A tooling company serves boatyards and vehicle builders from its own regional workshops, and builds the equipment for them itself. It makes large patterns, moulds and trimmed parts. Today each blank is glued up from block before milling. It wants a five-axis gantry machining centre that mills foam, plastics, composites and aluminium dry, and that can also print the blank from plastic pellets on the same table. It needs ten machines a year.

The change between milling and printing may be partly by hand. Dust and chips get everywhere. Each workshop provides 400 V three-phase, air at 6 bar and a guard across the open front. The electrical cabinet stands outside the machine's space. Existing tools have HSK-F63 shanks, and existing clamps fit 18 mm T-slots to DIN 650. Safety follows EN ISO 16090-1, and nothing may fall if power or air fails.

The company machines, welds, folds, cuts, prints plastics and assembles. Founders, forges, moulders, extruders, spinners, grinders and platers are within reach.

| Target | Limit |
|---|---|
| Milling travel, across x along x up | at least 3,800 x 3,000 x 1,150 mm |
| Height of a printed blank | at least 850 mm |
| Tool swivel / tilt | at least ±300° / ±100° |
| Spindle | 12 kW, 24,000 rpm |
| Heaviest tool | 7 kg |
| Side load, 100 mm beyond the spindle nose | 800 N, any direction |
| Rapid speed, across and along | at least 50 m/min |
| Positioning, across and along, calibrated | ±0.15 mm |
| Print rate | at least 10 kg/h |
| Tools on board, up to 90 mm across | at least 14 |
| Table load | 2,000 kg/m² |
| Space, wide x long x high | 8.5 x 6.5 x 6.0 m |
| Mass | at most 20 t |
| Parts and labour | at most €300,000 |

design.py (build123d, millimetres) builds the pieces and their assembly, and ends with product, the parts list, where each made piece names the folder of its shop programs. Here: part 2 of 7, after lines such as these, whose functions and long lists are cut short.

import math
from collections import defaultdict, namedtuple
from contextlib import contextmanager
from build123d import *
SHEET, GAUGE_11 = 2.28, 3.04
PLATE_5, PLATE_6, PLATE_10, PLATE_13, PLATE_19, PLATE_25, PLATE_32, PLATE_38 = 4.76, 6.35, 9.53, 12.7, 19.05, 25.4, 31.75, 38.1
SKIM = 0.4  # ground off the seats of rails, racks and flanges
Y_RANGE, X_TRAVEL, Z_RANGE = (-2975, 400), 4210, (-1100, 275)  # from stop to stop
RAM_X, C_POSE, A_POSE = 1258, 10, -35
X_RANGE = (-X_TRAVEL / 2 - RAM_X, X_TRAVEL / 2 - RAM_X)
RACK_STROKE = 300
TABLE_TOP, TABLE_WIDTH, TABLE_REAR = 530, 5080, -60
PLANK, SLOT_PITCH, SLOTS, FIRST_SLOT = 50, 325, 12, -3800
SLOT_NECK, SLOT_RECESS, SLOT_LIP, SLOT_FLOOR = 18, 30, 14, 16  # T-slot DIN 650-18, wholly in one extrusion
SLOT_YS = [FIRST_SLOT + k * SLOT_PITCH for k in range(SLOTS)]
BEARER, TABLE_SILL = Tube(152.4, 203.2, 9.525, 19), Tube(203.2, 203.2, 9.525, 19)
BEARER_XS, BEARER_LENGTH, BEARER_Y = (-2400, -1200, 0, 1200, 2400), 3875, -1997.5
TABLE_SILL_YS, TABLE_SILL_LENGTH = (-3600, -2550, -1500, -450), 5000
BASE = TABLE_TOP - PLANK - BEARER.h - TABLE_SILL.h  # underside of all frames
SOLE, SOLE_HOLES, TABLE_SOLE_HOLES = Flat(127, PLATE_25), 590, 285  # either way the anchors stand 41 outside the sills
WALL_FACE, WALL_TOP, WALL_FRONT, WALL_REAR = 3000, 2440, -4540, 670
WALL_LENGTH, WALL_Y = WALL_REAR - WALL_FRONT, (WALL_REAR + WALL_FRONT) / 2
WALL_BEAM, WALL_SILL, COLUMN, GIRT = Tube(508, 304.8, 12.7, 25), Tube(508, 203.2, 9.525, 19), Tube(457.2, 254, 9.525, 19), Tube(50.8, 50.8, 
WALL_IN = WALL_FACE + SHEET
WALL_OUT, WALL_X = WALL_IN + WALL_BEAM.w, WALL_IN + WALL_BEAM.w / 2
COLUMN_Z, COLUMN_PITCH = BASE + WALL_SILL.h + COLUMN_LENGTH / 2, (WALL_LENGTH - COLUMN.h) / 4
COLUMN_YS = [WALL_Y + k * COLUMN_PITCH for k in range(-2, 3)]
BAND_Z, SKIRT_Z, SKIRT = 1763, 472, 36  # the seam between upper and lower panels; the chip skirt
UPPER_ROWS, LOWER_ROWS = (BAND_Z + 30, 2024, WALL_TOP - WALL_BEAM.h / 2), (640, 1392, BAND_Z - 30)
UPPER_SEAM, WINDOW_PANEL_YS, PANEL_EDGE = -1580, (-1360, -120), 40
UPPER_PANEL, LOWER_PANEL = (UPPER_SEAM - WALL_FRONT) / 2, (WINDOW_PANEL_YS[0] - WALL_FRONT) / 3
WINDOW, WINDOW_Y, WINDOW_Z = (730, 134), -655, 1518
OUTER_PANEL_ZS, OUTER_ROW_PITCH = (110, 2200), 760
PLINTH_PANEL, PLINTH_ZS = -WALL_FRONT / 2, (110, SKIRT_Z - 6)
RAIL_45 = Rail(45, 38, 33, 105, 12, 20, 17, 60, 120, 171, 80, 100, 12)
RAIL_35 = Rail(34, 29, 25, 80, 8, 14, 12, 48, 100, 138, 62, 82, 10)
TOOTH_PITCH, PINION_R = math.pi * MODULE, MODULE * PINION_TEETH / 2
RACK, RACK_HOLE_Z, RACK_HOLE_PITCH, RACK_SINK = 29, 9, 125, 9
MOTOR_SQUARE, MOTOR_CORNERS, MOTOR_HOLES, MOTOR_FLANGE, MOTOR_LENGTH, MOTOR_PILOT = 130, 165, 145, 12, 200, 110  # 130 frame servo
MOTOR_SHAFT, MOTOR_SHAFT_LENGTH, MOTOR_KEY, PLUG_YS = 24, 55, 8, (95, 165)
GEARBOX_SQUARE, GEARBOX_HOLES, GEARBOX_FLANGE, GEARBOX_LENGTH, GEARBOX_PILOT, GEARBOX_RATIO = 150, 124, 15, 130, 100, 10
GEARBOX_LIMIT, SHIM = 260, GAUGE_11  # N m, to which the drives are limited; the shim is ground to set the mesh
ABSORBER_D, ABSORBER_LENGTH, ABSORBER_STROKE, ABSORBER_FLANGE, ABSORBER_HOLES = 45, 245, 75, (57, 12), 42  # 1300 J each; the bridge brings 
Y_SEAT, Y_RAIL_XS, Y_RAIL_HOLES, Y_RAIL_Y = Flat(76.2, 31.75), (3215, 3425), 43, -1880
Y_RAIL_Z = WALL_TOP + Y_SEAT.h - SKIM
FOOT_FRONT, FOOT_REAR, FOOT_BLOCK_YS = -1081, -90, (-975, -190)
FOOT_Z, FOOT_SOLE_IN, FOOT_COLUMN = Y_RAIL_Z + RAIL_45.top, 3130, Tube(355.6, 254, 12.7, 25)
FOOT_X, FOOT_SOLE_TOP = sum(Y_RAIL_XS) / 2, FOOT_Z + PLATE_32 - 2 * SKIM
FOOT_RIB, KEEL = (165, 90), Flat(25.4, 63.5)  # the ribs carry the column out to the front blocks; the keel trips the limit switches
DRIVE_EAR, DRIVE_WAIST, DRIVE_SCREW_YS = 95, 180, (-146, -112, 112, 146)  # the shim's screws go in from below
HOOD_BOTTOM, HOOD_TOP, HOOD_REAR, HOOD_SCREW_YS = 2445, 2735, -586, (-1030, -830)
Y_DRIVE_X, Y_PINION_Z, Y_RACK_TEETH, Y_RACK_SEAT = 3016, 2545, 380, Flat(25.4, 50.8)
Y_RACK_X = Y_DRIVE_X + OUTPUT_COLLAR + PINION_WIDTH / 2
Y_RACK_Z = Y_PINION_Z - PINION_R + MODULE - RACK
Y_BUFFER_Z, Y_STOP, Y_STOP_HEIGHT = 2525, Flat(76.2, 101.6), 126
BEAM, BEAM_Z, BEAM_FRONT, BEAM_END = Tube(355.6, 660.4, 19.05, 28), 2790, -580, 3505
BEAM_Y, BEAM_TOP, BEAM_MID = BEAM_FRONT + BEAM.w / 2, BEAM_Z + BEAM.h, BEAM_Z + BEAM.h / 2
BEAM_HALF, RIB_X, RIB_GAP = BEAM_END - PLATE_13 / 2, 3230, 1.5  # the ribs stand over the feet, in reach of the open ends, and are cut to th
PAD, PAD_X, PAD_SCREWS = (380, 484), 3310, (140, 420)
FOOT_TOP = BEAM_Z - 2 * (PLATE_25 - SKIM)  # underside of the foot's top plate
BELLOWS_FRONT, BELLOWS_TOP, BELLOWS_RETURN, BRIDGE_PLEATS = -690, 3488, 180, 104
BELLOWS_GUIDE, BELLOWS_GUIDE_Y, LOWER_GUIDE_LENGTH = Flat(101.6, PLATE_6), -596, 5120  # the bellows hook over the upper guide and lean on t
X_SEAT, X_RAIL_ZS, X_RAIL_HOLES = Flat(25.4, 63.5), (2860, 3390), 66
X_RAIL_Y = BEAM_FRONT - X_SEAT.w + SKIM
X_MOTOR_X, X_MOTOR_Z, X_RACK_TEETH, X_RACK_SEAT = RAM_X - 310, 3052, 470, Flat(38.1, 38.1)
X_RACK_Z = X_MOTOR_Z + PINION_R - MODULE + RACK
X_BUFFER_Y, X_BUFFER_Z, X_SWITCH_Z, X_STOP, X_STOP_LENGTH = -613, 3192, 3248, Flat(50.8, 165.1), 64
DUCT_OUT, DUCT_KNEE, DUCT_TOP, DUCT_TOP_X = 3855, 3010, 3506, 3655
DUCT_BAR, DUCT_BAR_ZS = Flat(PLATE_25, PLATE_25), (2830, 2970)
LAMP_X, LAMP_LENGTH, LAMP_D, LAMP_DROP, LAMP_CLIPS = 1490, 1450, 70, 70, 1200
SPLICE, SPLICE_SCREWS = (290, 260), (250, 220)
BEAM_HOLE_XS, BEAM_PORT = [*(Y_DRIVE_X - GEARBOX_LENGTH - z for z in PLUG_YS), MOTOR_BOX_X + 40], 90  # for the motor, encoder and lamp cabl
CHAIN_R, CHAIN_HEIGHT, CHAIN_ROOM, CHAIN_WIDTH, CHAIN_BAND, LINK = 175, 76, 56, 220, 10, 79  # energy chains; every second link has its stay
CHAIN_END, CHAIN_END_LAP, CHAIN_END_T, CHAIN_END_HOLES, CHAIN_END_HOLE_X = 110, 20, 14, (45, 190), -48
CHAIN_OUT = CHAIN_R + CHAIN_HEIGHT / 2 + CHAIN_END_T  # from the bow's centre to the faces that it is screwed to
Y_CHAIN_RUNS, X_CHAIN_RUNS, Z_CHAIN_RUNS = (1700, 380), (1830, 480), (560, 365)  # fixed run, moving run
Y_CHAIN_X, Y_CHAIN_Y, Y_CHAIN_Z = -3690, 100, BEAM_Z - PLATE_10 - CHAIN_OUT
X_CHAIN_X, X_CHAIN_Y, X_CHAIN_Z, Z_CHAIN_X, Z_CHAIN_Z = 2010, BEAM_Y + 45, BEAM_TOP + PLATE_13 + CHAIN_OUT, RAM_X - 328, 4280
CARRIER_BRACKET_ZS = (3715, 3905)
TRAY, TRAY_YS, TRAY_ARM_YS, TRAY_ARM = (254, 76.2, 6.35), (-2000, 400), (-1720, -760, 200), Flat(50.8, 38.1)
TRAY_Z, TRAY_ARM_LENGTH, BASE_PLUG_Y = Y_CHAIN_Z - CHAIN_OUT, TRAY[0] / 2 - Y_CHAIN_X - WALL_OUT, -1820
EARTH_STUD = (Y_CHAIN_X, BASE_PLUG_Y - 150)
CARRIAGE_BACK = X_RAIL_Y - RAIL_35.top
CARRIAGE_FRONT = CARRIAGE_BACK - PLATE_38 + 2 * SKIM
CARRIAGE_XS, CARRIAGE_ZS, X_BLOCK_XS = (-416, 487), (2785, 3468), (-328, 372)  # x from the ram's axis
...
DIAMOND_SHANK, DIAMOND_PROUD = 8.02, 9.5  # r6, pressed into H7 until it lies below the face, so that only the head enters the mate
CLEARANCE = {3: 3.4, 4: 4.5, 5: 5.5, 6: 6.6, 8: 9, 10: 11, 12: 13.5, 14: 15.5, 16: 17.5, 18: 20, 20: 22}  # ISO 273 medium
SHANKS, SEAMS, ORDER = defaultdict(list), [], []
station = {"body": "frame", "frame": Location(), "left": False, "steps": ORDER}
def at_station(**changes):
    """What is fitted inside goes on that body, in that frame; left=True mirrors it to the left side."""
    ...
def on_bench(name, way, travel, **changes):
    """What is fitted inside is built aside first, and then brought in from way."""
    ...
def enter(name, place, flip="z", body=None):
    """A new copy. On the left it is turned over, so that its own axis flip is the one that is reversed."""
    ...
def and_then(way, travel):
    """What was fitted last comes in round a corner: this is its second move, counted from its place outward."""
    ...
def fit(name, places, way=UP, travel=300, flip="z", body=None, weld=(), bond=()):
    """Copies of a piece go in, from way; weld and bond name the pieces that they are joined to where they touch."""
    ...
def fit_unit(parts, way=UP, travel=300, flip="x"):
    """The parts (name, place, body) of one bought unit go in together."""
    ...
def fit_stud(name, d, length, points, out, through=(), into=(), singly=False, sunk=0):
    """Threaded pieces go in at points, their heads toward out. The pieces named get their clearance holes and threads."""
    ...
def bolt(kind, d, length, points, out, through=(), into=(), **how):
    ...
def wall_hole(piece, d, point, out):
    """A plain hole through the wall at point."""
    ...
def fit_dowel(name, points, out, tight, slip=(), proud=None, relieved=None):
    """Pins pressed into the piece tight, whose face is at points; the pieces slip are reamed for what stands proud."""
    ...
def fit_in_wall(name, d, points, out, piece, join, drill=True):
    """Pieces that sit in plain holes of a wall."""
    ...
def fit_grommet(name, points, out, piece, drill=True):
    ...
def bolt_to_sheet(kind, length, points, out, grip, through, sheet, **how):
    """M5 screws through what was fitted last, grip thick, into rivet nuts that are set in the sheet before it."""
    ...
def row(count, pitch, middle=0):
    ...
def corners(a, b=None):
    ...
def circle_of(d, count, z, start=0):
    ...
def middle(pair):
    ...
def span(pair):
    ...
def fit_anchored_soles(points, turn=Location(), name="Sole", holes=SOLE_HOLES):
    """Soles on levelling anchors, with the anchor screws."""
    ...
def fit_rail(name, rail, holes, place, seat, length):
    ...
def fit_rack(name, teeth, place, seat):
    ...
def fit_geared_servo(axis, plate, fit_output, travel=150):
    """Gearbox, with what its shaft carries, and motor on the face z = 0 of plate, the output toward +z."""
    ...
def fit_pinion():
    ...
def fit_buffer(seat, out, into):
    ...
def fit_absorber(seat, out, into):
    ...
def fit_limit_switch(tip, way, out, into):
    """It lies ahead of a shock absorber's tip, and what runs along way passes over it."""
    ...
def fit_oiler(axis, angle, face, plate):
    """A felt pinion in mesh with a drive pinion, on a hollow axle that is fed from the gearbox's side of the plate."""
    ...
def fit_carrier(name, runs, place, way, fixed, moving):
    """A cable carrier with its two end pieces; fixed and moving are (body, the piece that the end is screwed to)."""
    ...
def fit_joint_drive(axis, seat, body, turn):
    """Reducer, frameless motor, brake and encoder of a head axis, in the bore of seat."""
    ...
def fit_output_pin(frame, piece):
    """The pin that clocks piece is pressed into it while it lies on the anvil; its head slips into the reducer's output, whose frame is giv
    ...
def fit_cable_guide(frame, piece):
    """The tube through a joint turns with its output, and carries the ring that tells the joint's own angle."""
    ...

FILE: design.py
def fit_hinges(places, opening, body, fixed, moving):
    """Hinges about the z of places: the fixed leaf lies along +x, the moving one at the angle opening."""
    for place in places:
        with at_station(frame=place):
            fit_unit([(f"{moving} hinge fixed leaf", Location(), None), (f"{moving} hinge moving leaf", Rot(Z=opening), body)], (Rot(Z=opening / 2) * Pos(RIGHT)).position, 100)
        with at_station(frame=place * Rot(Z=opening), body=body):
            bolt_to_sheet(BUTTON, 16, [(HINGE_LEAVES[moving][1], HINGE_T / 2, z) for z in row(2, HINGE_HOLES)], FRONT, HINGE_T / 2, [], moving)
        with at_station(frame=place):
            bolt(BUTTON, 5, 16, [(HINGE_LEAVES[moving][1], -HINGE_T / 2, z) for z in row(2, HINGE_HOLES)], REAR, *fixed)


def fit_handle(place, into, sheet=False):
    with at_station(frame=station["frame"] * place):
        fit("Handle", Location(), UP, 60, flip="x")
        points = [(x, 0, 10) for x in row(2, HANDLE_HOLES)]
        if sheet:
            bolt_to_sheet(CAP, 20, points, UP, 10, [], into, sunk=40)
        else:
            bolt(CAP, 5, 20, points, UP, into=[into])


def fit_socket(place, plate, plugged=False):
    with at_station(frame=station["frame"] * place):
        fit_unit([("Extruder socket", Location(), None), *[("Extruder plug", Pos(Z=HOUSING_HEIGHT), None)] * plugged], UP, 50, "z")
        bolt(CAP, 4, 12, [(u, v, 5) for u, v in corners(*HOUSING_HOLES)], UP, ["Extruder socket"], [plate])


ANCHORS, SERVOS, OILERS, STOPS = [], {}, {}, {}
Y_RACK_Y = BEAM_Y + (round(middle(Y_RANGE) / TOOTH_PITCH) + 0.5) * TOOTH_PITCH  # a tooth stands under the pinion
X_RACK_X = X_MOTOR_X + (round(middle(X_RANGE) / TOOTH_PITCH) + 0.5) * TOOTH_PITCH
Y_END_YS = (FOOT_FRONT + Y_RANGE[0], FOOT_REAR + Y_RANGE[1])  # where foot and carriage meet their shock absorbers
X_END_XS = (RAM_X + CARRIAGE_XS[0] + X_RANGE[0], RAM_X + CARRIAGE_XS[1] + X_RANGE[1])
Y_DRIVE = Pos(Y_DRIVE_X, BEAM_Y, Y_PINION_Z) * SIDEWAYS
X_DRIVE = Plane((X_MOTOR_X, CARRIAGE_FRONT, X_MOTOR_Z), LEFT, REAR).location
C_FRAME = Pos(RAM_X, RAM_Y, C_SEAT_Z) * Rot(X=180)
HEAD = Pos(RAM_X, RAM_Y, A_Z) * Rot(Z=C_POSE)  # x runs along the A axis
A_FRAME = HEAD * Pos(X=A_SEAT_X) * SIDEWAYS
SPINDLE = HEAD * Rot(X=A_POSE) * Pos(X=SPINDLE_X)
Y_CHAIN = Pos(Y_CHAIN_X, Y_CHAIN_Y, Y_CHAIN_Z) * ALONG_Y
X_CHAIN = Pos(X_CHAIN_X, X_CHAIN_Y, X_CHAIN_Z)
Z_CHAIN_Y = CARRIAGE_FRONT - PLATE_13 - CHAIN_OUT
Z_CHAIN = Plane((Z_CHAIN_X, Z_CHAIN_Y, Z_CHAIN_Z), UP, FRONT).location
STAND = Pos(*STAND_AT, STAND_Z) * Rot(Z=STAND_PARKED)  # x runs along the arm
EXTRUDER = STAND * Pos(X=STAND_REACH)
EXTRUDER_DRIVE = EXTRUDER * Pos(Z=ADAPTER_T + FEED_HEIGHT) * Rot(Y=180)
FEED_SEAT = Pos(Z=ADAPTER_T) * Rot(Z=90)  # the inlet lies in the plane in which A tilts, so pellets run down it from upright to level
INLET_AXIS = Pos(Z=INLET_Z) * Rot(Y=INLET_SLOPE)  # x runs down the pellet inlet
HOPPER_BOTTOM = SHELF_Z + PLATE_13 + NECK_HEIGHT
HOPPER_LINE = [(NECK_D / 2 - 12, 0), (NECK_D / 2 + 3, 0), (HOPPER_D / 2, HOPPER_CONE - HOPPER_BOTTOM), (HOPPER_D / 2, HOPPER_RIM - HOPPER_BOTTOM)]
CONE_FOOT, CONE_TOP = (Vector(0, -r, z) for r, z in HOPPER_LINE[1:3])
CONE_SIDE = Plane(CONE_FOOT, CONE_TOP - CONE_FOOT, RIGHT.cross(CONE_TOP - CONE_FOOT)).location * Pos(X=SIGHT_GLASS_AT)  # x runs up the cone's front

# Rail and rack seats are wedged straight to 0.3 before they are welded on. Each weldment is then ground true on its seats, drilled and painted;
# the shop has no furnace for stress relief and no mill long enough for a shoulder, so the first rail is set to a straightedge
# Rails and racks, which are laid in butted lengths, are drawn as one

# ---- table: MAG-welded frame on levelling anchors, planks laid from the front
fit_anchored_soles([(x, y) for x in BEARER_XS[::2] for y in TABLE_SILL_YS], ALONG_Y, "Table sole", TABLE_SOLE_HOLES)
fit("Table sill", [Pos(0, y, BASE + TABLE_SILL.h / 2) for y in TABLE_SILL_YS], weld=["Table sole"])
BEARER_Z = TABLE_TOP - PLANK - BEARER.h / 2
fit("Table bearer", [Pos(x, BEARER_Y, BEARER_Z) * ALONG_Y for x in BEARER_XS], weld=["Table sill"])
fit("Bearer cap", [Pos(x, BEARER_Y - (BEARER_LENGTH + PLATE_5) / 2, BEARER_Z) * FACING for x in BEARER_XS], FRONT, weld=["Table bearer"])
fit("Front plank", Pos(0, FIRST_SLOT, TABLE_TOP - PLANK))
for y in SLOT_YS[1:]:
    fit("Table plank", Pos(0, y, TABLE_TOP - PLANK), REAR, 60)
fit("Rear plank", Pos(0, SLOT_YS[-1], TABLE_TOP - PLANK), REAR, 60)
bolt(CAP, 8, 30, [(x, y, TABLE_TOP - PLANK + SLOT_FLOOR) for x in BEARER_XS for y in (*SLOT_YS, TABLE_REAR - SLOT_RECESS / 2)], UP, ["Front plank", "Table plank", "Rear plank"], ["Table bearer"])

# ---- side walls: MAG-welded frames, then rails, racks, blocks and shock absorbers
for side, left in (("right", False), ("left", True)):
    with at_station(left=left):
        fit_anchored_soles([(WALL_X, y) for y in COLUMN_YS])
        fit("Wall sill", Pos(WALL_X, WALL_Y, BASE + WALL_SILL.h / 2) * ALONG_Y, weld=["Sole"])
        fit("Wall column", [Pos(WALL_OUT - COLUMN.w / 2, y, COLUMN_Z) * UPRIGHT for y in COLUMN_YS], weld=["Wall sill"])
        fit("Wall beam", Pos(WALL_X, WALL_Y, WALL_TOP - WALL_BEAM.h / 2) * ALONG_Y, weld=["Wall column"])
        for name, rows in (("Lower girt", LOWER_ROWS), ("Upper girt", UPPER_ROWS[:2])):
            fit(name, [Pos(WALL_IN + GIRT.w / 2, WALL_Y, z) * ALONG_Y for z in rows], LEFT, weld=["Wall column"])
        fit("Y rail seat", [Pos(x, Y_RAIL_Y, WALL_TOP + Y_SEAT.h / 2) * ALONG_Y for x in Y_RAIL_XS], flip="y", weld=["Wall beam"])
        fit("Y rack seat", Pos(Y_RACK_X + (RACK + Y_RACK_SEAT.w) / 2 - SKIM, Y_RACK_Y, WALL_TOP + Y_RACK_SEAT.h / 2) * ALONG_Y, flip="x", weld=["Wall beam"])
        for y, way in zip(Y_END_YS, (FRONT, REAR)):
            fit("Y stop", Pos(FOOT_X, y + way.Y * (ABSORBER_LENGTH + Y_STOP.h / 2), WALL_TOP + Y_STOP_HEIGHT / 2) * Rot(Z=90 + 90 * way.Y) * UPRIGHT, flip="y", weld=["Wall beam"])
        for y, way in ((WALL_FRONT, FRONT), (WALL_REAR, REAR)):
            fit("Wall end plate", Pos(WALL_X, y + way.Y * PLATE_5 / 2, BASE) * FACING, way, weld=["Wall beam", "Wall sill"])
        if left:
            fit("Tray arm", [Pos(WALL_OUT + TRAY_ARM_LENGTH / 2, y, TRAY_Z - TRAY[2] - TRAY_ARM.h / 2) for y in TRAY_ARM_YS], RIGHT, weld=["Wall beam"])
            fit("Carrier tray", Pos(-Y_CHAIN_X, middle(TRAY_YS), TRAY_Z - TRAY[2]) * ALONG_Y, flip="y", weld=["Tray arm"])
        for x in Y_RAIL_XS:
            fit_rail("Y rail", RAIL_45, Y_RAIL_HOLES, Pos(x, Y_RAIL_Y, Y_RAIL_Z) * ALONG_Y, "Y rail seat", 40)
        STOPS[f"{side} rack"] = fit_rack("Y rack", Y_RACK_TEETH, Pos(Y_RACK_X, Y_RACK_Y, Y_RACK_Z) * ALONG_Y, "Y rack seat")
        with at_station(body="bridge"):
            for y in FOOT_BLOCK_YS:
                copies = [enter("Y runner block", Pos(x, y, Y_RAIL_Z) * ALONG_Y, "y") for x in Y_RAIL_XS]
                station["steps"].append({"put": copies, "path": [[0, 500 - y, 0], [0, 0, 300]]})
        for y, way in zip(Y_END_YS, (FRONT, REAR)) if left else ():
            fit_limit_switch((FOOT_X, y, WALL_TOP), way, UP, "Wall beam")
        STOPS[side] = [fit_absorber((FOOT_X, y + way.Y * ABSORBER_LENGTH, Y_BUFFER_Z), -way, "Y stop") for y, way in zip(Y_END_YS, (FRONT, REAR))]
        with at_station(frame=Pos(WALL_X, WALL_FRONT - PLATE_5, FRONT_STOP_Z) * FACING):
            fit_unit([("Stop button box", Location(), None), ("Stop button", Location(), None)], UP, 50)
            bolt(BUTTON, 5, 8, [(0, v, 4) for v in row(2, 92)], UP, ["Stop button box"], ["Wall end plate"], singly=True)

# ---- feet with the two Y drives
for side, left in (("right", False), ("left", True)):
    with at_station(body="bridge", left=left):
        with on_bench(f"{side} foot", UP, 400):
            fit("Foot sole", Pos(FOOT_X, BEAM_Y, middle((FOOT_Z, FOOT_SOLE_TOP))))
            fit("Foot column", Pos(FOOT_X, BEAM_Y, middle((FOOT_SOLE_TOP, FOOT_TOP))) * UPRIGHT, weld=["Foot sole"])
            fit("Foot rib", [Pos(x, BEAM_Y - FOOT_COLUMN.h / 2, FOOT_SOLE_TOP) * SIDEWAYS for x in Y_RAIL_XS], FRONT, weld=["Foot sole", "Foot column"])
            fit("Foot keel", Pos(FOOT_X, middle((FOOT_FRONT, FOOT_REAR)), FOOT_Z - KEEL.h / 2) * ALONG_Y, DOWN, weld=["Foot sole"])
            fit("Foot top", Pos(PAD_X, BEAM_Y, FOOT_TOP + PLATE_25 / 2), flip="y", weld=["Foot column"])
            for y, way in ((FOOT_FRONT, FRONT), (FOOT_REAR, REAR)):
                fit("Foot end plate", Pos(WALL_X, y - way.Y * PLATE_13 / 2, WALL_TOP) * FACING, way, weld=["Foot sole", "Foot keel"])
        bolt(CAP, 12, 50, [(x + u, y + v, FOOT_SOLE_TOP) for x in Y_RAIL_XS for y in FOOT_BLOCK_YS for u, v in corners(RAIL_45.across, RAIL_45.along)], UP, ["Foot sole"], ["Y runner block"])
        with on_bench(f"{side} drive plate", DOWN, 200, frame=Y_DRIVE):
            fit("Y drive plate", Location(), flip="x")
            fit_oiler(f"{side} Y", 90, PLATE_25, "Y drive plate")
        fit("Drive shim", Pos(Y_DRIVE_X + PLATE_25 / 2, BEAM_Y, FOOT_TOP - SHIM / 2), LEFT, 200, flip="x")
        bolt(CAP, 12, 120, [(Y_DRIVE_X + PLATE_25 / 2, BEAM_Y + y, FOOT_TOP - SHIM - DRIVE_EAR) for y in DRIVE_SCREW_YS], DOWN, ["Y drive plate", "Drive shim"], ["Foot top"])
        and_then(LEFT, 200)
        with at_station(frame=Y_DRIVE):
            fit_geared_servo(f"{side} Y", "Y drive plate", fit_pinion)

# ---- bridge: two tubes butt-welded on a middle rib, seats drilled after welding
with at_station(body="bridge"):
    with on_bench("bridge beam", UP, 500):
        fit("Middle rib", Pos(0, BEAM_Y, BEAM_MID) * SIDEWAYS)
        for left in (False, True):
            with at_station(left=left):
                fit("Beam half", Pos(BEAM_END - BEAM_HALF / 2, BEAM_Y, BEAM_MID), RIGHT, flip="y", weld=["Middle rib"])
                fit("Beam rib", Pos(RIB_X, BEAM_Y, BEAM_MID - RIB_GAP) * SIDEWAYS, RIGHT, 400, weld=["Beam half"])
                fit("Beam pad", Pos(PAD_X, BEAM_Y, BEAM_Z - PLATE_25 / 2), DOWN, flip="x", weld=["Beam half"])
                fit("Beam end plate", Pos(BEAM_END + PLATE_13 / 2, BEAM_Y, BEAM_Z) * SIDEWAYS, RIGHT, weld=["Beam half"])
                fit("Upper bellows guide", Pos(BEAM_END - BEAM_HALF / 2, BELLOWS_GUIDE_Y, BEAM_TOP + BELLOWS_GUIDE.h / 2), weld=["Beam half"])
        fit("Lower bellows guide", Pos(0, BELLOWS_GUIDE_Y, BEAM_Z - BELLOWS_GUIDE.h / 2), DOWN, weld=["Beam half"])
        fit("X rail seat", [Pos(0, BEAM_FRONT - X_SEAT.w / 2, z) for z in X_RAIL_ZS], FRONT, weld=["Beam half"])
        fit("X rack seat", Pos(X_RACK_X, BEAM_FRONT - X_RACK_SEAT.w / 2, X_RACK_Z - RACK_HOLE_Z + 7), FRONT, weld=["Beam half"])
        for x, way in zip(X_END_XS, (LEFT, RIGHT)):
            fit("X stop", Pos(x + way.X * (ABSORBER_LENGTH + X_STOP.w / 2), BEAM_FRONT - X_STOP_LENGTH / 2, X_BUFFER_Z) * Rot(Y=90 + 90 * way.X) * ALONG_Y, FRONT, weld=["Beam half"])
        fit("Carrier pad", Pos(X_CHAIN_X - X_CHAIN_RUNS[0] + CHAIN_END_LAP - CHAIN_END / 2, X_CHAIN_Y, BEAM_TOP + PLATE_13 / 2), weld=["Beam half"])
        fit("Glide bar", [Pos(X_CHAIN_X - 600, y, BEAM_TOP + PLATE_25 / 2) for y in row(2, CHAIN_WIDTH - PLATE_25, X_CHAIN_Y)], weld=["Beam half"])
        DUCT = Pos(-BEAM_END - PLATE_13, BEAM_Y, BEAM_Z)
        fit("Duct floor", DUCT * Pos(Z=-PLATE_10 / 2), LEFT, 400, weld=["Beam end plate"])
        fit("Duct side", [DUCT * Pos(Y=y) * FACING for y in row(2, BEAM.w - PLATE_5)], LEFT, 400, weld=["Beam end plate", "Duct floor"])
        fit("Duct bar", [Pos(DUCT_BAR.w / 2 - DUCT_OUT, BEAM_Y, z) * ALONG_Y for z in DUCT_BAR_ZS], LEFT, 100, weld=["Duct side"])
    fit_grommet("Beam port ring", [(-BEAM_END - PLATE_13, BEAM_Y, BEAM_MID)], LEFT, "Beam end plate", drill=False)
    fit_grommet("Large grommet", [(way * x, BEAM_Y, BEAM_Z) for way in (1, -1) for x in BEAM_HOLE_XS], DOWN, "Beam half")
    X_SWITCH_HOLES = [Vector(x + way * 140, BEAM_FRONT, X_SWITCH_Z) for x, way in zip(X_END_XS, (-1, 1))]
    fit_grommet("Small grommet", X_SWITCH_HOLES, FRONT, "Beam half")
    for left in (False, True):
        with at_station(left=left):
            for y in row(2, PAD_SCREWS[1], BEAM_Y):
                bolt(CAP, 16, 50, [(x, y, BEAM_Z) for x in row(3, PAD_SCREWS[0], PAD_X)], UP, ["Beam pad"], ["Foot top"])
    for z in X_RAIL_ZS:
        fit_rail("X rail", RAIL_35, X_RAIL_HOLES, Pos(0, X_RAIL_Y, z) * FACING, "X rail seat", 30)
    fit_rack("X rack", X_RACK_TEETH, Pos(X_RACK_X, BEAM_FRONT - X_RACK_SEAT.w + SKIM - RACK / 2, X_RACK_Z) * Rot(X=180), "X rack seat")
    for x in X_BLOCK_XS:
        copies = [enter("Runner block", Pos(RAM_X + x, X_RAIL_Y, z) * FACING, body="carriage") for z in X_RAIL_ZS]
        station["steps"].append({"put": copies, "path": [[2900 - RAM_X - x, 0, 0], [0, -300, 0]]})
    for x, way in zip(X_END_XS, (LEFT, RIGHT)):
        fit_limit_switch((x, BEAM_FRONT, X_SWITCH_Z), way, FRONT, "Beam half")
    STOPS["X"] = [fit_absorber((x + way.X * ABSORBER_LENGTH, X_BUFFER_Y, X_BUFFER_Z), -way, "X stop") for x, way in zip(X_END_XS, (LEFT, RIGHT))]

# ---- ram and carriage are joined on trestles and go on the bridge as one
with on_bench("slide", FRONT, 400, body="ram", frame=Pos(X=RAM_X)):
    RAM_SIDES = ["Ram left side", "Ram right side"]
    fit("Ram front", Pos(Y=RAM_FRONT + PLATE_6 / 2) * FACING)
    for name, x in zip(RAM_SIDES, row(2, RAM - PLATE_6)):
        fit(name, Pos(X=x) * SIDEWAYS, REAR, weld=["Ram front"])
    fit("Shelf pad", Pos(SHELF_SCREWS_AT[0], RAM_FRONT + PLATE_6 + PLATE_13 / 2, SHELF_SCREWS_AT[1]) * FACING, REAR, 500, weld=["Ram front"])
    fit("Ram rib", [Pos(0, RAM_Y, z) for z in RAM_RIB_ZS], REAR, 500, weld=["Ram front", *RAM_SIDES])
    fit("Ram bulkhead", Pos(0, RAM_Y, DRIVE_PLATE_Z - PLATE_19 / 2), REAR, 500, weld=["Ram front", *RAM_SIDES])
    fit("Ram back", Pos(0, RAM_BACK - PLATE_19 / 2 + SKIM, RAM_BOTTOM) * FACING, REAR, weld=[*RAM_SIDES, "Ram bulkhead"])
    fit("Ram flange", Pos(0, RAM_Y, RAM_BOTTOM - PLATE_19 / 2), DOWN, weld=["Ram front", *RAM_SIDES, "Ram back"])
    fit("Lid lug", [Pos(x, RAM_Y, RAM_TOP - LID_LUG.h / 2) * ALONG_Y for x in row(2, RAM_INSIDE - LID_LUG.w)], weld=RAM_SIDES)
    fit("Rod bracket", Pos(RAM / 2, CYLINDER_Y, ROD_BRACKET_Z - PLATE_19 / 2), RIGHT, weld=["Ram right side"])
    fit("Rod gusset", Pos(RAM / 2, RAM_BACK - PLATE_19 / 2, ROD_BRACKET_Z) * FACING, RIGHT, weld=["Ram right side", "Rod bracket"])  # in line with the ram's back
    fit("Carrier bracket", Pos(-RAM / 2, Z_CHAIN_Y - CHAIN_OUT - PLATE_13 / 2, middle(CARRIER_BRACKET_ZS)) * FACING, LEFT, weld=["Ram left side"])
    fit_in_wall("Carrier port ring", 0, [(-RAM / 2, Z_CHAIN_Y - CHAIN_R, CARRIER_PORT_Z)], LEFT, "Ram left side", "press", drill=False)
    fit_grommet("Hose port ring", [(RAM / 2, *HOSE_PORT[:2])], RIGHT, "Ram right side", drill=False)
    fit_grommet("Small grommet", [(x, RAM_FRONT, z) for x, z in (LUBRICATOR_LEAD, OIL_LEAD)], FRONT, "Ram front")
    fit_grommet("Small grommet", [(Z_SWITCH_X, RAM_BACK, SCREW_ENCODER_Z - 70)], REAR, "Ram back")
    fit_stud("Barrel switch", *BARREL_SWITCH, [(Z_SWITCH_X, RAM_BACK, z) for z in Z_SWITCH_ZS], REAR, into=["Ram back"])
    for x in row(2, 2 * Z_RAIL_X):
        fit_rail("Z rail", RAIL_35, Z_RAIL_HOLES, Pos(x, RAM_BACK, Z_RAIL_Z) * UPRIGHT, "Ram back", 30)
    for z in Z_BLOCK_ZS[::-1]:
        fit("Runner block", [Pos(x, RAM_BACK, z) * UPRIGHT for x in row(2, 2 * Z_RAIL_X)], DOWN, z - RAM_BOTTOM + 150, body="carriage")
    with on_bench("Z drive", UP, 1700, frame=Pos(RAM_X, SCREW_Y, DRIVE_PLATE_Z)):
        fit("Z drive plate", Location())
        Z_MOTOR_SEAT = station["frame"] * Pos(0, -BELT_CENTRES, PLATE_25)
        with on_bench("Z motor", UP, 260, frame=Z_MOTOR_SEAT):
            fit("Z motor plate", Pos(Z=PLATE_10 / 2))
            Z_MOTOR = fit_unit([("Z servo motor", Rot(Z=180), None), ("Z servo rotor", Location(), "Z rotor")], DOWN, 100)
            bolt(CAP, 8, 20, circle_of(MOTOR_HOLES, 4, -MOTOR_FLANGE, 45), DOWN, ["Z servo motor"], ["Z motor plate"])
            with at_station(body="Z rotor"):
                fit("Motor pulley", Pos(Z=BELT_Z - PLATE_25), UP, 80)
                bolt(GRUB, 6, 16, [(0, MOTOR_SHAFT / 2 + 16, BELT_Z - PLATE_25 - 26)], REAR, into=["Motor pulley"])
        bolt(CAP, 10, 25, [(u, v - BELT_CENTRES, PLATE_25 + PLATE_10) for u, v in corners(*MOTOR_SLOTS)], UP, into=["Z drive plate"])
        fit_unit([("Screw support", Location(), None), ("Screw support sleeve", Location(), "ball screw")], DOWN, 80)
        bolt(CAP, 8, 35, [(u, v, -SUPPORT_FLANGE) for u, v in corners(SUPPORT_HOLES)], DOWN, ["Screw support"], ["Z drive plate"])
        fit_unit([("Ball screw", Location(), "ball screw"), ("Ball nut", Pos(Z=NUT_Z - DRIVE_PLATE_Z), "carriage")], DOWN, 200)
        with at_station(body="ball screw"):
            fit("Lock nut", Pos(Z=SUPPORT_LENGTH), UP, 100)
            fit("Screw pulley", Pos(Z=BELT_Z), UP, 80)
            bolt(GRUB, 6, 16, [(0, SCREW_END / 2 + 16, BELT_Z + 26)], REAR, into=["Screw pulley"])
        station["steps"].append({"put": [enter("Timing belt", Pos(Z=BELT_Z))], "in_place": "wound"})
        with at_station(body="carriage", frame=Pos(RAM_X, SCREW_Y, NUT_Z)):
            fit("Nut bracket", Location(), DOWN, 500)
            bolt(CAP, 8, 30, [p for start in (15, 45, 135, 165) for p in circle_of(NUT_HOLES, 2, NUT_FLANGE_T, start)], UP, ["Ball nut"], ["Nut bracket"])
            STOPS["Z up"] = [fit_buffer((x, 0, -NUT_BRACKET[2]), DOWN, "Nut bracket") for x in row(2, 135)]
        with at_station(frame=Pos(RAM_X, SCREW_Y, END_BRACKET_Z)):
            fit("End bracket", Location(), DOWN, 100)
            rings = fit_unit([(f"End bearing {ring} ring", Pos(Z=END_FLOAT - END_BRACKET[2]), body) for ring, body in (("outer", None), ("inner", "ball screw"))], DOWN, 50)
            SEAMS.append((rings[1], "Ball screw", "press"))
            fit("Bearing cap", Pos(Z=-END_BRACKET[2] - GAUGE_11 / 2), DOWN, 30)
            fit("Screw encoder", Pos(Z=-END_BRACKET[2] - GAUGE_11), DOWN, 30)
            bolt(CAP, 5, 16, [(x, 0, -END_BRACKET[2] - GAUGE_11 - 4) for x in row(2, END_CAP_SCREWS)], DOWN, ["Screw encoder", "Bearing cap"], ["End bracket"])
    bolt(CAP, 10, 40, [(x, SCREW_Y + y, DRIVE_PLATE_Z + PLATE_25) for x in row(2, DRIVE_PLATE - 40) for y in (-305, -190, -80)], UP, ["Z drive plate"], ["Ram bulkhead"])
    bolt(CAP, 10, 90, [(x, RAM_BACK + END_BRACKET[1], END_BRACKET_Z - END_BRACKET[2] / 2) for x in row(2, BRACKET_SCREWS)], REAR, ["End bracket"], ["Ram back"])
    with at_station(body="carriage"):
        fit("Block riser", [Pos(x, CARRIAGE_FRONT - RISER.h / 2 + SKIM, middle(Z_BLOCK_ZS)) * UPRIGHT for x in row(2, 2 * Z_RAIL_X)], REAR)
        with on_bench("carriage weldment", REAR, 400):
            fit("Carriage plate", Pos(0, middle((CARRIAGE_BACK, CARRIAGE_FRONT)), CARRIAGE_ZS[0]) * FACING)
            fit("Carriage rib", Pos(middle(CARRIAGE_XS), CARRIAGE_BACK + CARRIAGE_RIB.w / 2, CARRIAGE_RIB_Z), REAR, weld=["Carriage plate"])
            fit("Carriage cheek", Pos(CHEEK_X, CARRIAGE_FRONT, CARRIAGE_ZS[0]) * SIDEWAYS, FRONT, weld=["Carriage plate"])
            fit("Cylinder bracket", Pos(CYLINDER_X, CYLINDER_Y, CYLINDER_Z - PLATE_25 / 2), FRONT, weld=["Carriage plate", "Carriage cheek"])
            fit("Carrier arm", Pos(CHEEK_X, CARRIAGE_FRONT, X_CHAIN_Z + CHAIN_OUT + PLATE_13 / 2), REAR, weld=["Carriage cheek"])
            fit("Carrier post", Pos(Z_CHAIN_X - RAM_X, CARRIAGE_FRONT - PLATE_13 / 2, CARRIAGE_ZS[1]) * FACING, FRONT, weld=["Carriage plate"])
        bolt(CAP, 10, 90, [(x + u, CARRIAGE_BACK, z + v) for x in row(2, 2 * Z_RAIL_X) for z in Z_BLOCK_ZS for u, v in corners(RAIL_35.across, RAIL_35.along)], REAR, ["Carriage plate", "Block riser"], ["Runner block"])
        bolt(CAP, 10, 55, [(x, CARRIAGE_BACK, z) for x in row(2, BRACKET_SCREWS) for z in row(2, 44, NUT_Z - NUT_BRACKET[2] / 2)], REAR, ["Carriage plate"], ["Nut bracket"])
        STOPS["Z down"] = [fit_buffer((x, middle((CARRIAGE_BACK, CARRIAGE_FRONT)), CARRIAGE_ZS[1]), UP, "Carriage plate") for x in row(2, 220)]
        with at_station(frame=X_DRIVE):
            fit_oiler("X", 195, CARRIAGE_BACK - CARRIAGE_FRONT, "Carriage plate")
with at_station(body="carriage"):
    bolt(CAP, 10, 55, [(RAM_X + x + u, CARRIAGE_FRONT, z + v) for x in X_BLOCK_XS for z in X_RAIL_ZS for u, v in corners(RAIL_35.along, RAIL_35.across)], FRONT, ["Carriage plate"], ["Runner block"])
    with at_station(frame=X_DRIVE):
        fit_geared_servo("X", "Carriage plate", fit_pinion)
    with at_station(frame=Pos(X_MOTOR_X, CARRIAGE_FRONT - JACK.w / 2, JACK_Z)):
        with on_bench("jack", FRONT, 60):
            fit("Jack block", Location())
            bolt(CAP, 10, 40, [(0, 2.5, X_MOTOR_Z - GEARBOX_SQUARE / 2 - JACK_Z - 40)], DOWN, into=["Jack block"])
        bolt(CAP, 8, 40, [(x, -JACK.w / 2, 0) for x in row(2, JACK_LENGTH - 30)], FRONT, ["Jack block"], ["Carriage plate"])
    with at_station(frame=Pos(RAM_X + CYLINDER_X, CYLINDER_Y)):
        fit("Rod coupler", Pos(Z=ROD_BRACKET_Z), UP, 60, body="ram")
        fit("Rod nut", Pos(Z=ROD_BRACKET_Z - PLATE_19), DOWN, 30, body="ram")  # its last turn is given with the ram at the top
        fit_unit([("Balance cylinder", Pos(Z=CYLINDER_Z), None), ("Balance rod", Pos(Z=ROD_BRACKET_Z + COUPLER_HEIGHT), "ram")], UP, 850)
        bolt(CAP, 10, 40, [(u, v, CYLINDER_Z - PLATE_25) for u, v in corners(CYLINDER_HOLES)], DOWN, ["Cylinder bracket"], ["Balance cylinder"])
        wall_hole("Rod bracket", CLEARANCE[ROD_THREAD], (0, 0, ROD_BRACKET_Z), UP)
    with at_station(frame=Pos(RAM_X + REGULATOR_X, CYLINDER_Y, AIR_PORT_Z) * SIDEWAYS):
        fit("Regulator", Location(), UP, 40)
        bolt(CAP, 6, 16, [(u, -62, 4) for u in row(2, 50)], UP, ["Regulator"], ["Carriage cheek"])
    for name, (x, z) in (("Brake valve", VALVE_AT), ("Oil distributor", DISTRIBUTOR_AT)):
        with at_station(frame=Pos(RAM_X + x, CARRIAGE_FRONT, z) * FACING):
            fit(name, Location(), UP, 30)
            bolt(CAP, 5, 35, [(0, v, 25) for v in row(2, 30)], UP, [name], ["Carriage plate"])

# ---- head: each joint is built on the bench
with on_bench("C drive", UP, 300, body="ram", frame=C_FRAME):
    fit("Collar", Location())
    fit_joint_drive("C", "Collar", "head", -C_POSE)
with at_station(body="ram", frame=Pos(RAM_X, RAM_Y)):
    bolt(CAP, 12, 40, circle_of(COLLAR_HOLES, 8, NECK_Z - COLLAR_T, 22.5), DOWN, ["Collar"], ["Ram flange"], sunk=COLLAR_T + 20)
    fit_dowel("Dowel pin", circle_of(COLLAR_HOLES, 2, NECK_Z), DOWN, "Ram flange", ["Collar"])  # reamed together once the C axis is aligned
with at_station(body="head", frame=HEAD):
    with on_bench("yoke", DOWN, 260):
        fit("Yoke", Pos(Z=ARM_TOP))
        fit_output_pin(C_FRAME * Rot(Z=-C_POSE), "Yoke")
        fit_cable_guide(C_FRAME, "Yoke")
    bolt(CAP, 6, 25, circle_of(OUTPUT_HOLES, 12, ARM_TOP - YOKE_FLOOR), DOWN, ["Yoke"], ["Reducer output"], sunk=YOKE_HEIGHT)
    fit("Yoke cover", Pos(Z=ARM_TOP - YOKE_HEIGHT - SHEET / 2), DOWN, 30)
    bolt(BUTTON, 5, 12, circle_of(150, 6, ARM_TOP - YOKE_HEIGHT - SHEET, -60)[:3], DOWN, ["Yoke cover"], ["Yoke"])
    with on_bench("arm", DOWN, 150):
        fit("Arm", Location())
        with at_station(frame=A_FRAME):
            fit_joint_drive("A", "Arm", "cradle", A_POSE)
        with at_station(body="cradle", frame=A_FRAME * Rot(Z=A_POSE)):
            with on_bench("cradle", UP, 260):
                fit("Cradle", Location())
                fit_output_pin(station["frame"], "Cradle")
                with at_station(frame=SPINDLE):
                    for name, y, proud in zip(("Small dowel", "Diamond pin"), row(2, SPINDLE_HOLES[0]), (None, DIAMOND_PROUD)):
                        fit_dowel(name, [(-SPINDLE_SQUARE / 2, y, 0)], RIGHT, "Cradle", ["Spindle body"], proud, relieved=REAR)
                fit_cable_guide(station["frame"], "Cradle")
            bolt(CAP, 6, 30, circle_of(OUTPUT_HOLES, 12, JOINT_FACE + CRADLE_T), UP, ["Cradle"], ["Reducer output"])
    for way in (FRONT, REAR):
        bolt(BUTTON, 8, 35, [(u - 70, way.Y * ARM_WIDTH / 2, ARM_TOP - 37 + v) for u, v in corners(50, 34)], way, ["Arm"], ["Yoke"])
with at_station(body="cradle", frame=SPINDLE):
    fit_unit([("Spindle body", Location(), None), ("Spindle nose", Location(), None), ("Spindle cap", Location(), None), ("Spindle shaft", Location(), "spindle")], RIGHT, 100)
    bolt(CAP, 8, 30, [(SPINDLE_FOOT - SPINDLE_SQUARE / 2, u, v) for u, v in corners(*SPINDLE_HOLES)], RIGHT, ["Spindle body"], ["Cradle"], sunk=SPINDLE_SQUARE)
    SEAMS.append((fit_unit([("Touch probe", Location(), "spindle"), ("Probe stylus", Location(), "spindle")], DOWN, 50)[0], "Spindle shaft", "press"))  # the spindle's drawbar pulls it into the taper
    with at_station(frame=SPINDLE * Pos(X=SPINDLE_SQUARE / 2) * SIDEWAYS):
        fit("Dock", Location(), UP, 30)
        bolt(CAP, 8, 30, circle_of(DOCK_HOLES, 4, DOCK_T - 9, 45), UP, into=["Spindle body"], sunk=9)
with at_station(body="head", frame=HEAD):  # the spindle's own leads are drawn through the cable guide, and plugged in under this cover
    with on_bench("arm cover", LEFT, 120):
        fit("Arm cover", Pos(X=ARM_OUT) * SIDEWAYS)
        for way in (FRONT, REAR):
            SEAMS.extend((insert, "Arm cover", "press") for insert in fit("Threaded insert", [Plane((COVER_SCREW_X, way.Y * TONGUE_Y, z), z_dir=way).location for z in COVER_SCREW_ZS], way, 20))
    for way in (FRONT, REAR):
        bolt(BUTTON, 5, 25, [(COVER_SCREW_X, way.Y * ARM_WIDTH / 2, z) for z in COVER_SCREW_ZS], way, ["Arm"], ["Threaded insert"])

# ---- what the ram carries
with at_station(body="ram", frame=Pos(X=RAM_X)):
    fit("Ram lid", Pos(0, RAM_Y, RAM_TOP + PLATE_25 / 2))
    bolt(CAP, 8, 40, [(u, RAM_Y + v, RAM_TOP + PLATE_25) for u, v in corners(2 * LID_SCREW, 300)], UP, ["Ram lid"], ["Lid lug"])
    fit("Belt guard", Pos(0, RAM_BACK, DRIVE_PLATE_Z), REAR, 200)
    for way in (LEFT, RIGHT):
        bolt(BUTTON, 5, 12, [(way.X * (DRIVE_PLATE / 2 + SHEET), RAM_BACK + y, RAM_TOP + PLATE_25 / 2) for y in (25, 95)], way, ["Belt guard"], ["Ram lid"])
    bolt(BUTTON, 6, 16, [(-RAM / 2, y, DRIVE_PLATE_Z - PLATE_19 / 2) for y in row(3, 85, RAM_Y - 85)], LEFT, ["Ram left side"], ["Ram bulkhead"])
    bolt(BUTTON, 6, 8, [(RAM / 2 - 50, RAM_FRONT, RAM_TOP - 30)], FRONT, into=["Ram front"])
    bolt(BUTTON, 6, 12, [(x, RAM_FRONT - 3, middle((NECK_Z, RAM_BOTTOM))) for x in row(2, RAM - 46)], FRONT, into=["Ram flange"])
    fit("Side guard", Pos(RAM / 2, GUARD_Y, middle(GUARD_ZS)), RIGHT)
    bolt(BUTTON, 6, 10, [(RAM / 2 + SHEET, GUARD_Y - 35, z) for z in row(3, 220, middle(GUARD_ZS))], RIGHT, ["Side guard"], ["Ram right side"])
    with at_station(frame=Pos(RAM_X + RAM / 2, BOX_Y, BOX_Z) * SIDEWAYS):
        fit("Terminal box", Location())
        bolt(CAP, 6, 10, [(u, v, BOX_WALL) for u, v in corners(BOX[0] - 70, BOX[1] - 70)], UP, ["Terminal box"], ["Ram right side"])
        bolt(CAP, 6, 10, [(*RAM_EARTH, BOX_WALL)], UP, ["Terminal box"], ["Ram right side"])  # earth stud
        fit("Distribution board", Pos(0, BOARD_Z, BOX_WALL + STANDOFF))
        bolt(CAP, 3, 6, [(u, BOARD_Z + v, BOX_WALL + STANDOFF + BOARD_T) for u, v in corners(*BOARD_HOLES)], UP, into=["Terminal box"])
        fit("Terminal box lid", Pos(Z=BOX[2]), UP, 50)
        bolt(BUTTON, 5, 30, [(u, v, BOX[2] + BOX_LID) for u, v in corners(BOX[0] - 24, BOX[1] - 24)], UP, ["Terminal box lid"], ["Terminal box"])
    with at_station(frame=Pos(RAM_X, RAM_FRONT, PLUG_PLATE_Z) * FACING):
        with on_bench("plug plate", UP, 60):
            fit("Plug plate", Pos(Z=PLATE_6 / 2))
            fit_stud("Quick coupling", COUPLING_THREAD, 21, [(COUPLING_X, z, PLATE_6) for z in COUPLING_ZS], UP, ["Plug plate"])
            fit("Coupling nut", [Pos(COUPLING_X, z) for z in COUPLING_ZS], DOWN, 30)
        bolt(CAP, 6, 14, [(u, v, PLATE_6) for u, v in corners(*PLUG_PLATE_SCREWS)], UP, ["Plug plate"], ["Ram front"])
        fit_socket(Pos(PLUG_X, PLUG_Z, PLATE_6), "Plug plate")
    with at_station(frame=Pos(RAM_X + LUBRICATOR_X, RAM_FRONT, LUBRICATOR_Z) * FACING):
        fit("Lubricator bar", Pos(0, -15, PLATE_10 / 2), UP, 50)
        bolt(CAP, 6, 16, [(x, 0, PLATE_10) for x in row(2, LUBRICATOR_BAR[0] - 34)], UP, ["Lubricator bar"], ["Ram front"])
        fit_unit([(name, Pos(Z=PLATE_10), None) for name in ("Lubricator pump", "Lubricator tank", "Lubricator cap")], UP, 50)
        bolt(BUTTON, 6, 12, [(x, -15, PLATE_10 + 4) for x in row(2, 120)], UP, ["Lubricator pump"], ["Lubricator bar"])
    fit("Hose socket", Pos(SOCKET_X, SOCKET_Y, ROD_BRACKET_Z), UP, 50)
    bolt(CAP, 5, 30, [(SOCKET_X + x, SOCKET_Y + y, z) for x, y, z in circle_of(SOCKET_HOLES, 3, ROD_BRACKET_Z - PLATE_19)], DOWN, ["Rod bracket"], ["Hose socket"])
    with on_bench("hopper shelf", FRONT, 100):
        fit("Shelf back", Pos(0, RAM_FRONT - PLATE_13 / 2, SHELF_Z) * FACING)
        fit("Shelf", Pos(0, RAM_FRONT, SHELF_Z + PLATE_13 / 2), weld=["Shelf back"])
        fit("Shelf gusset", Pos(GUSSET_X, RAM_FRONT - PLATE_13, SHELF_Z) * SIDEWAYS, FRONT, weld=["Shelf back", "Shelf"])
    bolt(CAP, 10, 30, [(SHELF_SCREWS_AT[0] + u, RAM_FRONT - PLATE_13, SHELF_SCREWS_AT[1] + v) for u, v in corners(*SHELF_SCREWS)], FRONT, ["Shelf back", "Ram front"], ["Shelf pad"])
    with at_station(frame=Pos(RAM_X + HOPPER_X, HOPPER_Y)):
        with on_bench("hopper", UP, 200):  # TIG-welded
            fit("Hopper outlet", Pos(Z=SHELF_Z + PLATE_13))
            fit("Hopper", Pos(Z=SHELF_Z + PLATE_13 + NECK_HEIGHT), weld=["Hopper outlet"])
            fit("Hopper lid", Pos(Z=HOPPER_RIM + HOPPER_LID / 2), weld=["Hopper"])
            fit("Sight glass", Pos(Z=HOPPER_BOTTOM), FRONT, 30, bond=["Hopper"])
            with at_station(frame=station["frame"] * Pos(Z=HOPPER_BOTTOM) * CONE_SIDE):
                for x in row(*SIGHT_HOLES[:2]):
                    wall_hole("Hopper", SIGHT_HOLES[2], (x, 0, 1), UP)
        bolt(CAP, 6, 20, circle_of(HOPPER_HOLES, 4, SHELF_Z, 45), DOWN, ["Shelf"], ["Hopper outlet"])
        fit_unit([(name, Pos(Z=HOPPER_RIM + HOPPER_LID), None) for name in ("Loader body", "Loader cap", "Loader control box")], UP, 100)
        bolt(CAP, 6, 12, circle_of(LOADER_HOLES, 4, HOPPER_RIM + HOPPER_LID + 5, 45), UP, ["Loader body"], ["Hopper lid"], singly=True)

# ---- cable carriers, lamps and the covers of the bridge
fit_carrier("Z carrier", Z_CHAIN_RUNS, Z_CHAIN, LEFT, ("carriage", "Carrier post"), ("ram", "Carrier bracket"))
fit_carrier("X carrier", X_CHAIN_RUNS, X_CHAIN, REAR, ("bridge", "Carrier pad"), ("carriage", "Carrier arm"))
station["steps"].append({"put": [enter("Base connector", Pos(Y_CHAIN_X, BASE_PLUG_Y, TRAY_Z))], "from": UP, "travel": 150})
bolt(CAP, 6, 12, [(Y_CHAIN_X + u, BASE_PLUG_Y + v, TRAY_Z + 5) for u, v in corners(200, 130)], UP, ["Base connector"], ["Carrier tray"])

bolt(CAP, 6, 10, [(*EARTH_STUD, TRAY_Z)], UP, into=["Carrier tray"])  # earth stud
fit_carrier("Y carrier", Y_CHAIN_RUNS, Y_CHAIN, REAR, ("frame", "Carrier tray"), ("bridge", "Duct floor"))
with at_station(body="bridge"):
    fit("Duct lid", DUCT, LEFT, 400)
    bolt(BUTTON, 6, 12, [(-DUCT_OUT - SHEET, y, z) for y in row(2, 260, BEAM_Y) for z in DUCT_BAR_ZS], LEFT, ["Duct lid"], ["Duct bar"])
    fit("Splice cover", Pos(0, BEAM_Y, BEAM_Z - GAUGE_11 / 2), DOWN, 50)
    bolt(CAP, 8, 16, [(u, BEAM_Y + v, BEAM_Z - GAUGE_11) for u, v in corners(*SPLICE_SCREWS)], DOWN, ["Splice cover"], ["Beam half"])
    for side, left in (("right", False), ("left", True)):
        with at_station(left=left):
            with on_bench(f"{side} motor box", LEFT, 55, frame=Pos(Y_DRIVE_X, BEAM_Y, HOOD_BOTTOM)):
                fit("Motor box", Location(), flip="y")
                for way in (FRONT, REAR):
                    fit("Motor box side", Pos(way * (BEAM.w + SHEET) / 2) * FACING, way, 20, weld=["Motor box"])
            and_then(DOWN, 400)
            for way in (FRONT, REAR):
                bolt(BUTTON, 6, 12, [(Y_DRIVE_X + PLATE_25 / 2, BEAM_Y + way.Y * (BEAM.w / 2 + SHEET), z) for z in (2660, 2720)], way, ["Motor box side"], ["Y drive plate"])
                and_then(LEFT, 150)
            fit("Lamp", Pos(LAMP_X, BEAM_Y, BEAM_Z), DOWN, 100, flip="x")
            bolt(CAP, 6, 12, [(LAMP_X + u, BEAM_Y + v, BEAM_Z - 3) for u, v in corners(LAMP_CLIPS, 110)], DOWN, ["Lamp"], ["Beam half"], singly=True)
            fit("Foot hood", Pos(WALL_X, FOOT_FRONT, HOOD_TOP), FRONT, 550, flip="x")
            for x, way in ((WALL_FACE, LEFT), (WALL_OUT + SHEET, RIGHT)):
                bolt(BUTTON, 6, 12, [(x, y, middle((FOOT_Z, FOOT_SOLE_TOP))) for y in HOOD_SCREW_YS], way, ["Foot hood"], ["Foot sole"])
    fit("Left bridge bellows", Pos(-BEAM_END, BELLOWS_FRONT, BEAM_Z), FRONT, bond=["Beam end plate", "Carriage plate"])  # all bellows hang on self-adhesive hook-and-loop tape and pull off
    fit("Right bridge bellows", Pos(RAM_X + CARRIAGE_XS[1], BELLOWS_FRONT, BEAM_Z), FRONT, bond=["Beam end plate", "Carriage plate"])

# ---- wall panels and bellows
UPPER_COLUMNS = (-1540, -965, -540, -80, 630)
for side, left in (("Right", False), ("Left", True)):
    with at_station(left=left):
        uppers, lowers = row(2, UPPER_PANEL, middle((WALL_FRONT, UPPER_SEAM))), row(3, LOWER_PANEL, middle((WALL_FRONT, WINDOW_PANEL_YS[0])))
        plinths = row(2, PLINTH_PANEL, WALL_FRONT / 2)
        fit("Plinth panel", [Pos(WALL_FACE + SHEET / 2, y, 0) * SIDEWAYS for y in plinths], LEFT, 30, flip="x")
        bolt(BUTTON, 6, 12, [(WALL_FACE, y, BASE + WALL_SILL.h - 50) for centre in plinths for y in row(3, PLINTH_PANEL / 2 - PANEL_EDGE, centre)], LEFT, ["Plinth panel"], ["Wall sill"])
        fit("Upper panel", [Pos(WALL_FACE + SHEET / 2, y, BAND_Z) * SIDEWAYS for y in uppers], LEFT, 30)
        fit(f"{side} upper panel", Pos(WALL_FACE + SHEET / 2, 0, BAND_Z) * SIDEWAYS, LEFT, 30)
        fit("Lower panel", [Pos(WALL_FACE, y, SKIRT_Z) for y in lowers], LEFT, 60, flip="y")
        with on_bench(f"{side} window", LEFT, 60):
            fit(f"{side} window panel", Pos(WALL_FACE, middle(WINDOW_PANEL_YS), SKIRT_Z), flip="y")
            fit("Window plate", Pos(WALL_IN + PLATE_6 / 2, WINDOW_Y, WINDOW_Z) * SIDEWAYS, RIGHT, 20)
            bolt(BUTTON, 5, 8, [(WALL_FACE, WINDOW_Y + u, WINDOW_Z + v) for u, v in corners(WINDOW[0] - 40, WINDOW[1] + 30)], LEFT, [f"{side} window panel"], ["Window plate"])
        fit("Lower rear panel", Pos(WALL_FACE + SHEET / 2, 0, SKIRT_Z) * SIDEWAYS, LEFT, 30)
        columns = [*UPPER_COLUMNS, *(y for centre in uppers for y in row(3, UPPER_PANEL / 2 - PANEL_EDGE, centre))]
        bolt(BUTTON, 6, 12, [(WALL_FACE, y, z) for y in columns for z in UPPER_ROWS], LEFT, ["Upper panel", f"{side} upper panel"], ["Upper girt", "Wall beam"])
        columns = [*UPPER_COLUMNS[-2:], *row(3, span(WINDOW_PANEL_YS) / 2 - PANEL_EDGE, middle(WINDOW_PANEL_YS)), *(y for centre in lowers for y in row(3, LOWER_PANEL / 2 - PANEL_EDGE, centre))]
        bolt(BUTTON, 6, 12, [(WALL_FACE, y, z) for y in columns for z in LOWER_ROWS], LEFT, ["Lower panel", f"{side} window panel", "Lower rear panel"], ["Lower girt"])
        fit("Outer panel", [Pos(WALL_OUT + SHEET / 2, y, COLUMN_Z) * SIDEWAYS for y in row(4, COLUMN_PITCH, WALL_Y)], RIGHT, 30)
        bolt(BUTTON, 6, 12, [(WALL_OUT + SHEET, y + u, z) for y in row(4, COLUMN_PITCH, WALL_Y) for u in row(2, COLUMN_PITCH - 2 * PANEL_EDGE) for z in row(3, OUTER_ROW_PITCH, COLUMN_Z)], RIGHT, ["Outer panel"], ["Wall column"])
        fit("Front wall bellows", Pos(WALL_X, WALL_FRONT, WALL_TOP) * ALONG_Y, flip="y", bond=["Wall end plate", "Foot end plate"])
        fit("Rear wall bellows", Pos(WALL_X, FOOT_REAR, WALL_TOP) * ALONG_Y, flip="y", bond=["Wall end plate", "Foot end plate"])
for (panel, behind), (y, z) in BLANKS_AT.items():
    lower, upper = ([(-WALL_FACE, u, v) for u in row(2, BLANK_SCREWS[0], y)] for v in row(2, BLANK_SCREWS[1], z))
    bolt(BUTTON, 5, 6, lower, RIGHT, into=[panel])
    bolt(BUTTON, 5, 12, upper, RIGHT, [panel], [behind])

# ---- rear wall: a welded frame of posts and rails, with the tool rack's slide inside
POST_Y, BACK_POST_Y, BACK_XS = SHEET + POST.h / 2, BACK_Y - POST.h / 2, row(6, BACK_PITCH)
FRONT_POSTS = {"Rear post": (-OUTER_POST, -HATCH_POST, -BAY_POST, BAY_POST, HATCH_POST, OUTER_POST), "Door post": (DOOR_POST,)}
post_soles = [(x, SHEET) for xs in (*FRONT_POSTS.values(), [0]) for x in xs] + [(x, BACK_Y - POST.h) for x in BACK_XS]
ANCHORS.extend(fit("Levelling anchor", [Pos(x, y + POST_ANCHOR) for x, y in post_soles]))
fit("Post sole", [Pos(x, y + POST_SOLE / 2, BASE - SOLE.h / 2) * ALONG_Y for x, y in post_soles])
bolt(CAP, 20, 55, [(x, y + POST_ANCHOR, BASE) for x, y in post_soles], UP, ["Post sole"], ["Levelling anchor"])
for name, xs in FRONT_POSTS.items():
    fit(name, [Pos(x, POST_Y, BASE + POST_LENGTH / 2) * UPRIGHT for x in xs], weld=["Post sole"])
fit("Rack post", Pos(0, POST_Y, middle((BASE, CROSS_RAIL_TOP))) * UPRIGHT, weld=["Post sole"])
fit("Back post", [Pos(x, BACK_POST_Y, BASE + BACK_POST_LENGTH / 2) * UPRIGHT for x in BACK_XS], weld=["Post sole"])
fit("Rear rail", [Pos(0, POST_Y + POST.h, z) * FACING for z in (REAR_BOTTOM, REAR_TOP - POST.w)], REAR, 100, weld=list(FRONT_POSTS))
fit("Back rail", Pos(0, BACK_POST_Y, BACK_TOP - POST.w / 2) * FACING, UP, 100, weld=["Back post"])
fit("Cross rail", Pos(0, POST_Y + POST.h, CROSS_RAIL_TOP - POST.w / 2) * FACING, REAR, 100, weld=["Rear post", "Rack post"])
fit("Cross rail", Pos(0, BACK_POST_Y - POST.h, CROSS_RAIL_TOP - POST.w / 2) * FACING, FRONT, 100, weld=["Back post"])
fit("Slide bearer", [Pos(x, SLIDE_Y, SLIDE_Z - POST.h / 2) * ALONG_Y for x in row(2, 2 * SLIDE_X)], UP, 100, weld=["Cross rail"])
fit("Cylinder bearer", Pos(0, SLIDE_Y, CROSS_RAIL_TOP + PUSHER_BEARER.h / 2) * ALONG_Y, UP, 100, weld=["Cross rail"])
for x in row(2, 2 * SLIDE_X):
    fit_rail("Rack rail", RAIL_35, SLIDE_HOLES, Pos(x, SLIDE_Y, SLIDE_Z - SKIM) * ALONG_Y, "Slide bearer", 25)
for y in SLIDE_BLOCK_YS:
    fit("Runner block", [Pos(x, y, SLIDE_Z - SKIM) * ALONG_Y for x in row(2, 2 * SLIDE_X)], REAR, 800 - y, body="tool rack")
fit_unit([("Rack cylinder", Pos(Z=PUSHER_Z), None), ("Rack cylinder rods", Pos(Z=PUSHER_Z), "tool rack"), *(("Cylinder switch", Pos(0, y, PUSHER_Z + PUSHER / 2), None) for y in row(2, RACK_STROKE, middle(PUSHER_YS)))], FRONT, 600)
bolt(CAP, 8, 16, [(u, middle(PUSHER_YS) + v, PUSHER_Z - PUSHER / 2 + 6) for u, v in corners(PUSHER_FEET[0] - 20, PUSHER_FEET[1])], UP, ["Rack cylinder"], ["Cylinder bearer"])
fit("Back panel", [Pos(x, WALL_REAR - SHEET / 2, BACK_PANEL_BOTTOM) * FACING for x in row(5, BACK_PITCH)], REAR, 30)
bolt(BUTTON, 6, 12, [(x + u, WALL_REAR, z) for x in row(5, BACK_PITCH) for u in row(2, BACK_PITCH - 2 * POST_EDGE) for z in row(3, 850, BASE + BACK_POST_LENGTH / 2)], REAR, ["Back panel"], ["Back post"])
fit("Left rear panel", Pos(-middle((HATCH_POST, WALL_FACE)), SHEET / 2, REAR_BOTTOM) * FACING, FRONT, 20)
fit("Right rear panel", Pos(middle((HATCH_POST, WALL_FACE)), SHEET / 2, REAR_BOTTOM) * FACING, FRONT, 20)
with on_bench("bay", FRONT, 12):
    fit("Lower bay panel", Pos(0, SHEET, BAY_SEAM))
    with at_station(frame=Pos(0, -BAY_DEPTH)):
        fit("Flap frame", Pos(middle(FLAP_XS), SHEET + PLATE_6 / 2, middle(FLAP_ZS)) * FACING, REAR, 20, weld=["Lower bay panel"])
fit("Upper bay panel", Pos(0, SHEET, BAY_SEAM), FRONT, 60)
for side, left in (("Right", False), ("Left", True)):
    with at_station(left=left):
        fit(f"{side} hatch panel", Pos(0, SHEET / 2, REAR_BOTTOM) * FACING, FRONT, 20)
        bolt(BUTTON, 6, 12, [(x, 0, z) for x in (HATCH_POST - POST_EDGE, HATCH_POST + POST_EDGE, OUTER_POST + POST_EDGE, BAY_POST + POST_EDGE) for z in REAR_ROWS], FRONT, [f"{side} hatch panel", f"{side} rear panel"], list(FRONT_POSTS))
        bolt(BUTTON, 6, 12, [(BAY_POST + 2, 0, z) for z in (620, 1100, 1560, 1660, 2060)], FRONT, ["Lower bay panel", "Upper bay panel"], ["Rear post"])
        with at_station(frame=Pos(middle(HATCH_XS), 0, middle(HATCH_ZS)) * FACING):
            fit("Hatch", Pos(Z=PLATE_10 / 2), UP, 30)
            bolt(BUTTON, 6, 20, [(u, v, PLATE_10) for u, v in corners(span(HATCH_XS) - 2 * HATCH_EDGE, span(HATCH_ZS) - 2 * HATCH_EDGE)], UP, ["Hatch", f"{side} hatch panel"], ["Rear post"])
            fit_handle(Pos(Z=PLATE_10), "Hatch")
fit("Flap", Pos(middle(FLAP_XS), SHEET / 2 - BAY_DEPTH, middle(FLAP_ZS)) * FACING, FRONT, 30, body="flap")
FLAP_AXIS, DOOR_AXIS = Vector(FLAP_XS[1], -BAY_DEPTH - HINGE_T), Vector(DOOR_X - HINGE_T, -HINGE_T)
fit_hinges([Pos(FLAP_AXIS + UP * z) * Rot(X=180) for z in FLAP_HINGE_ZS], 180, "flap", (["Lower bay panel"], ["Flap frame"]), "Flap")
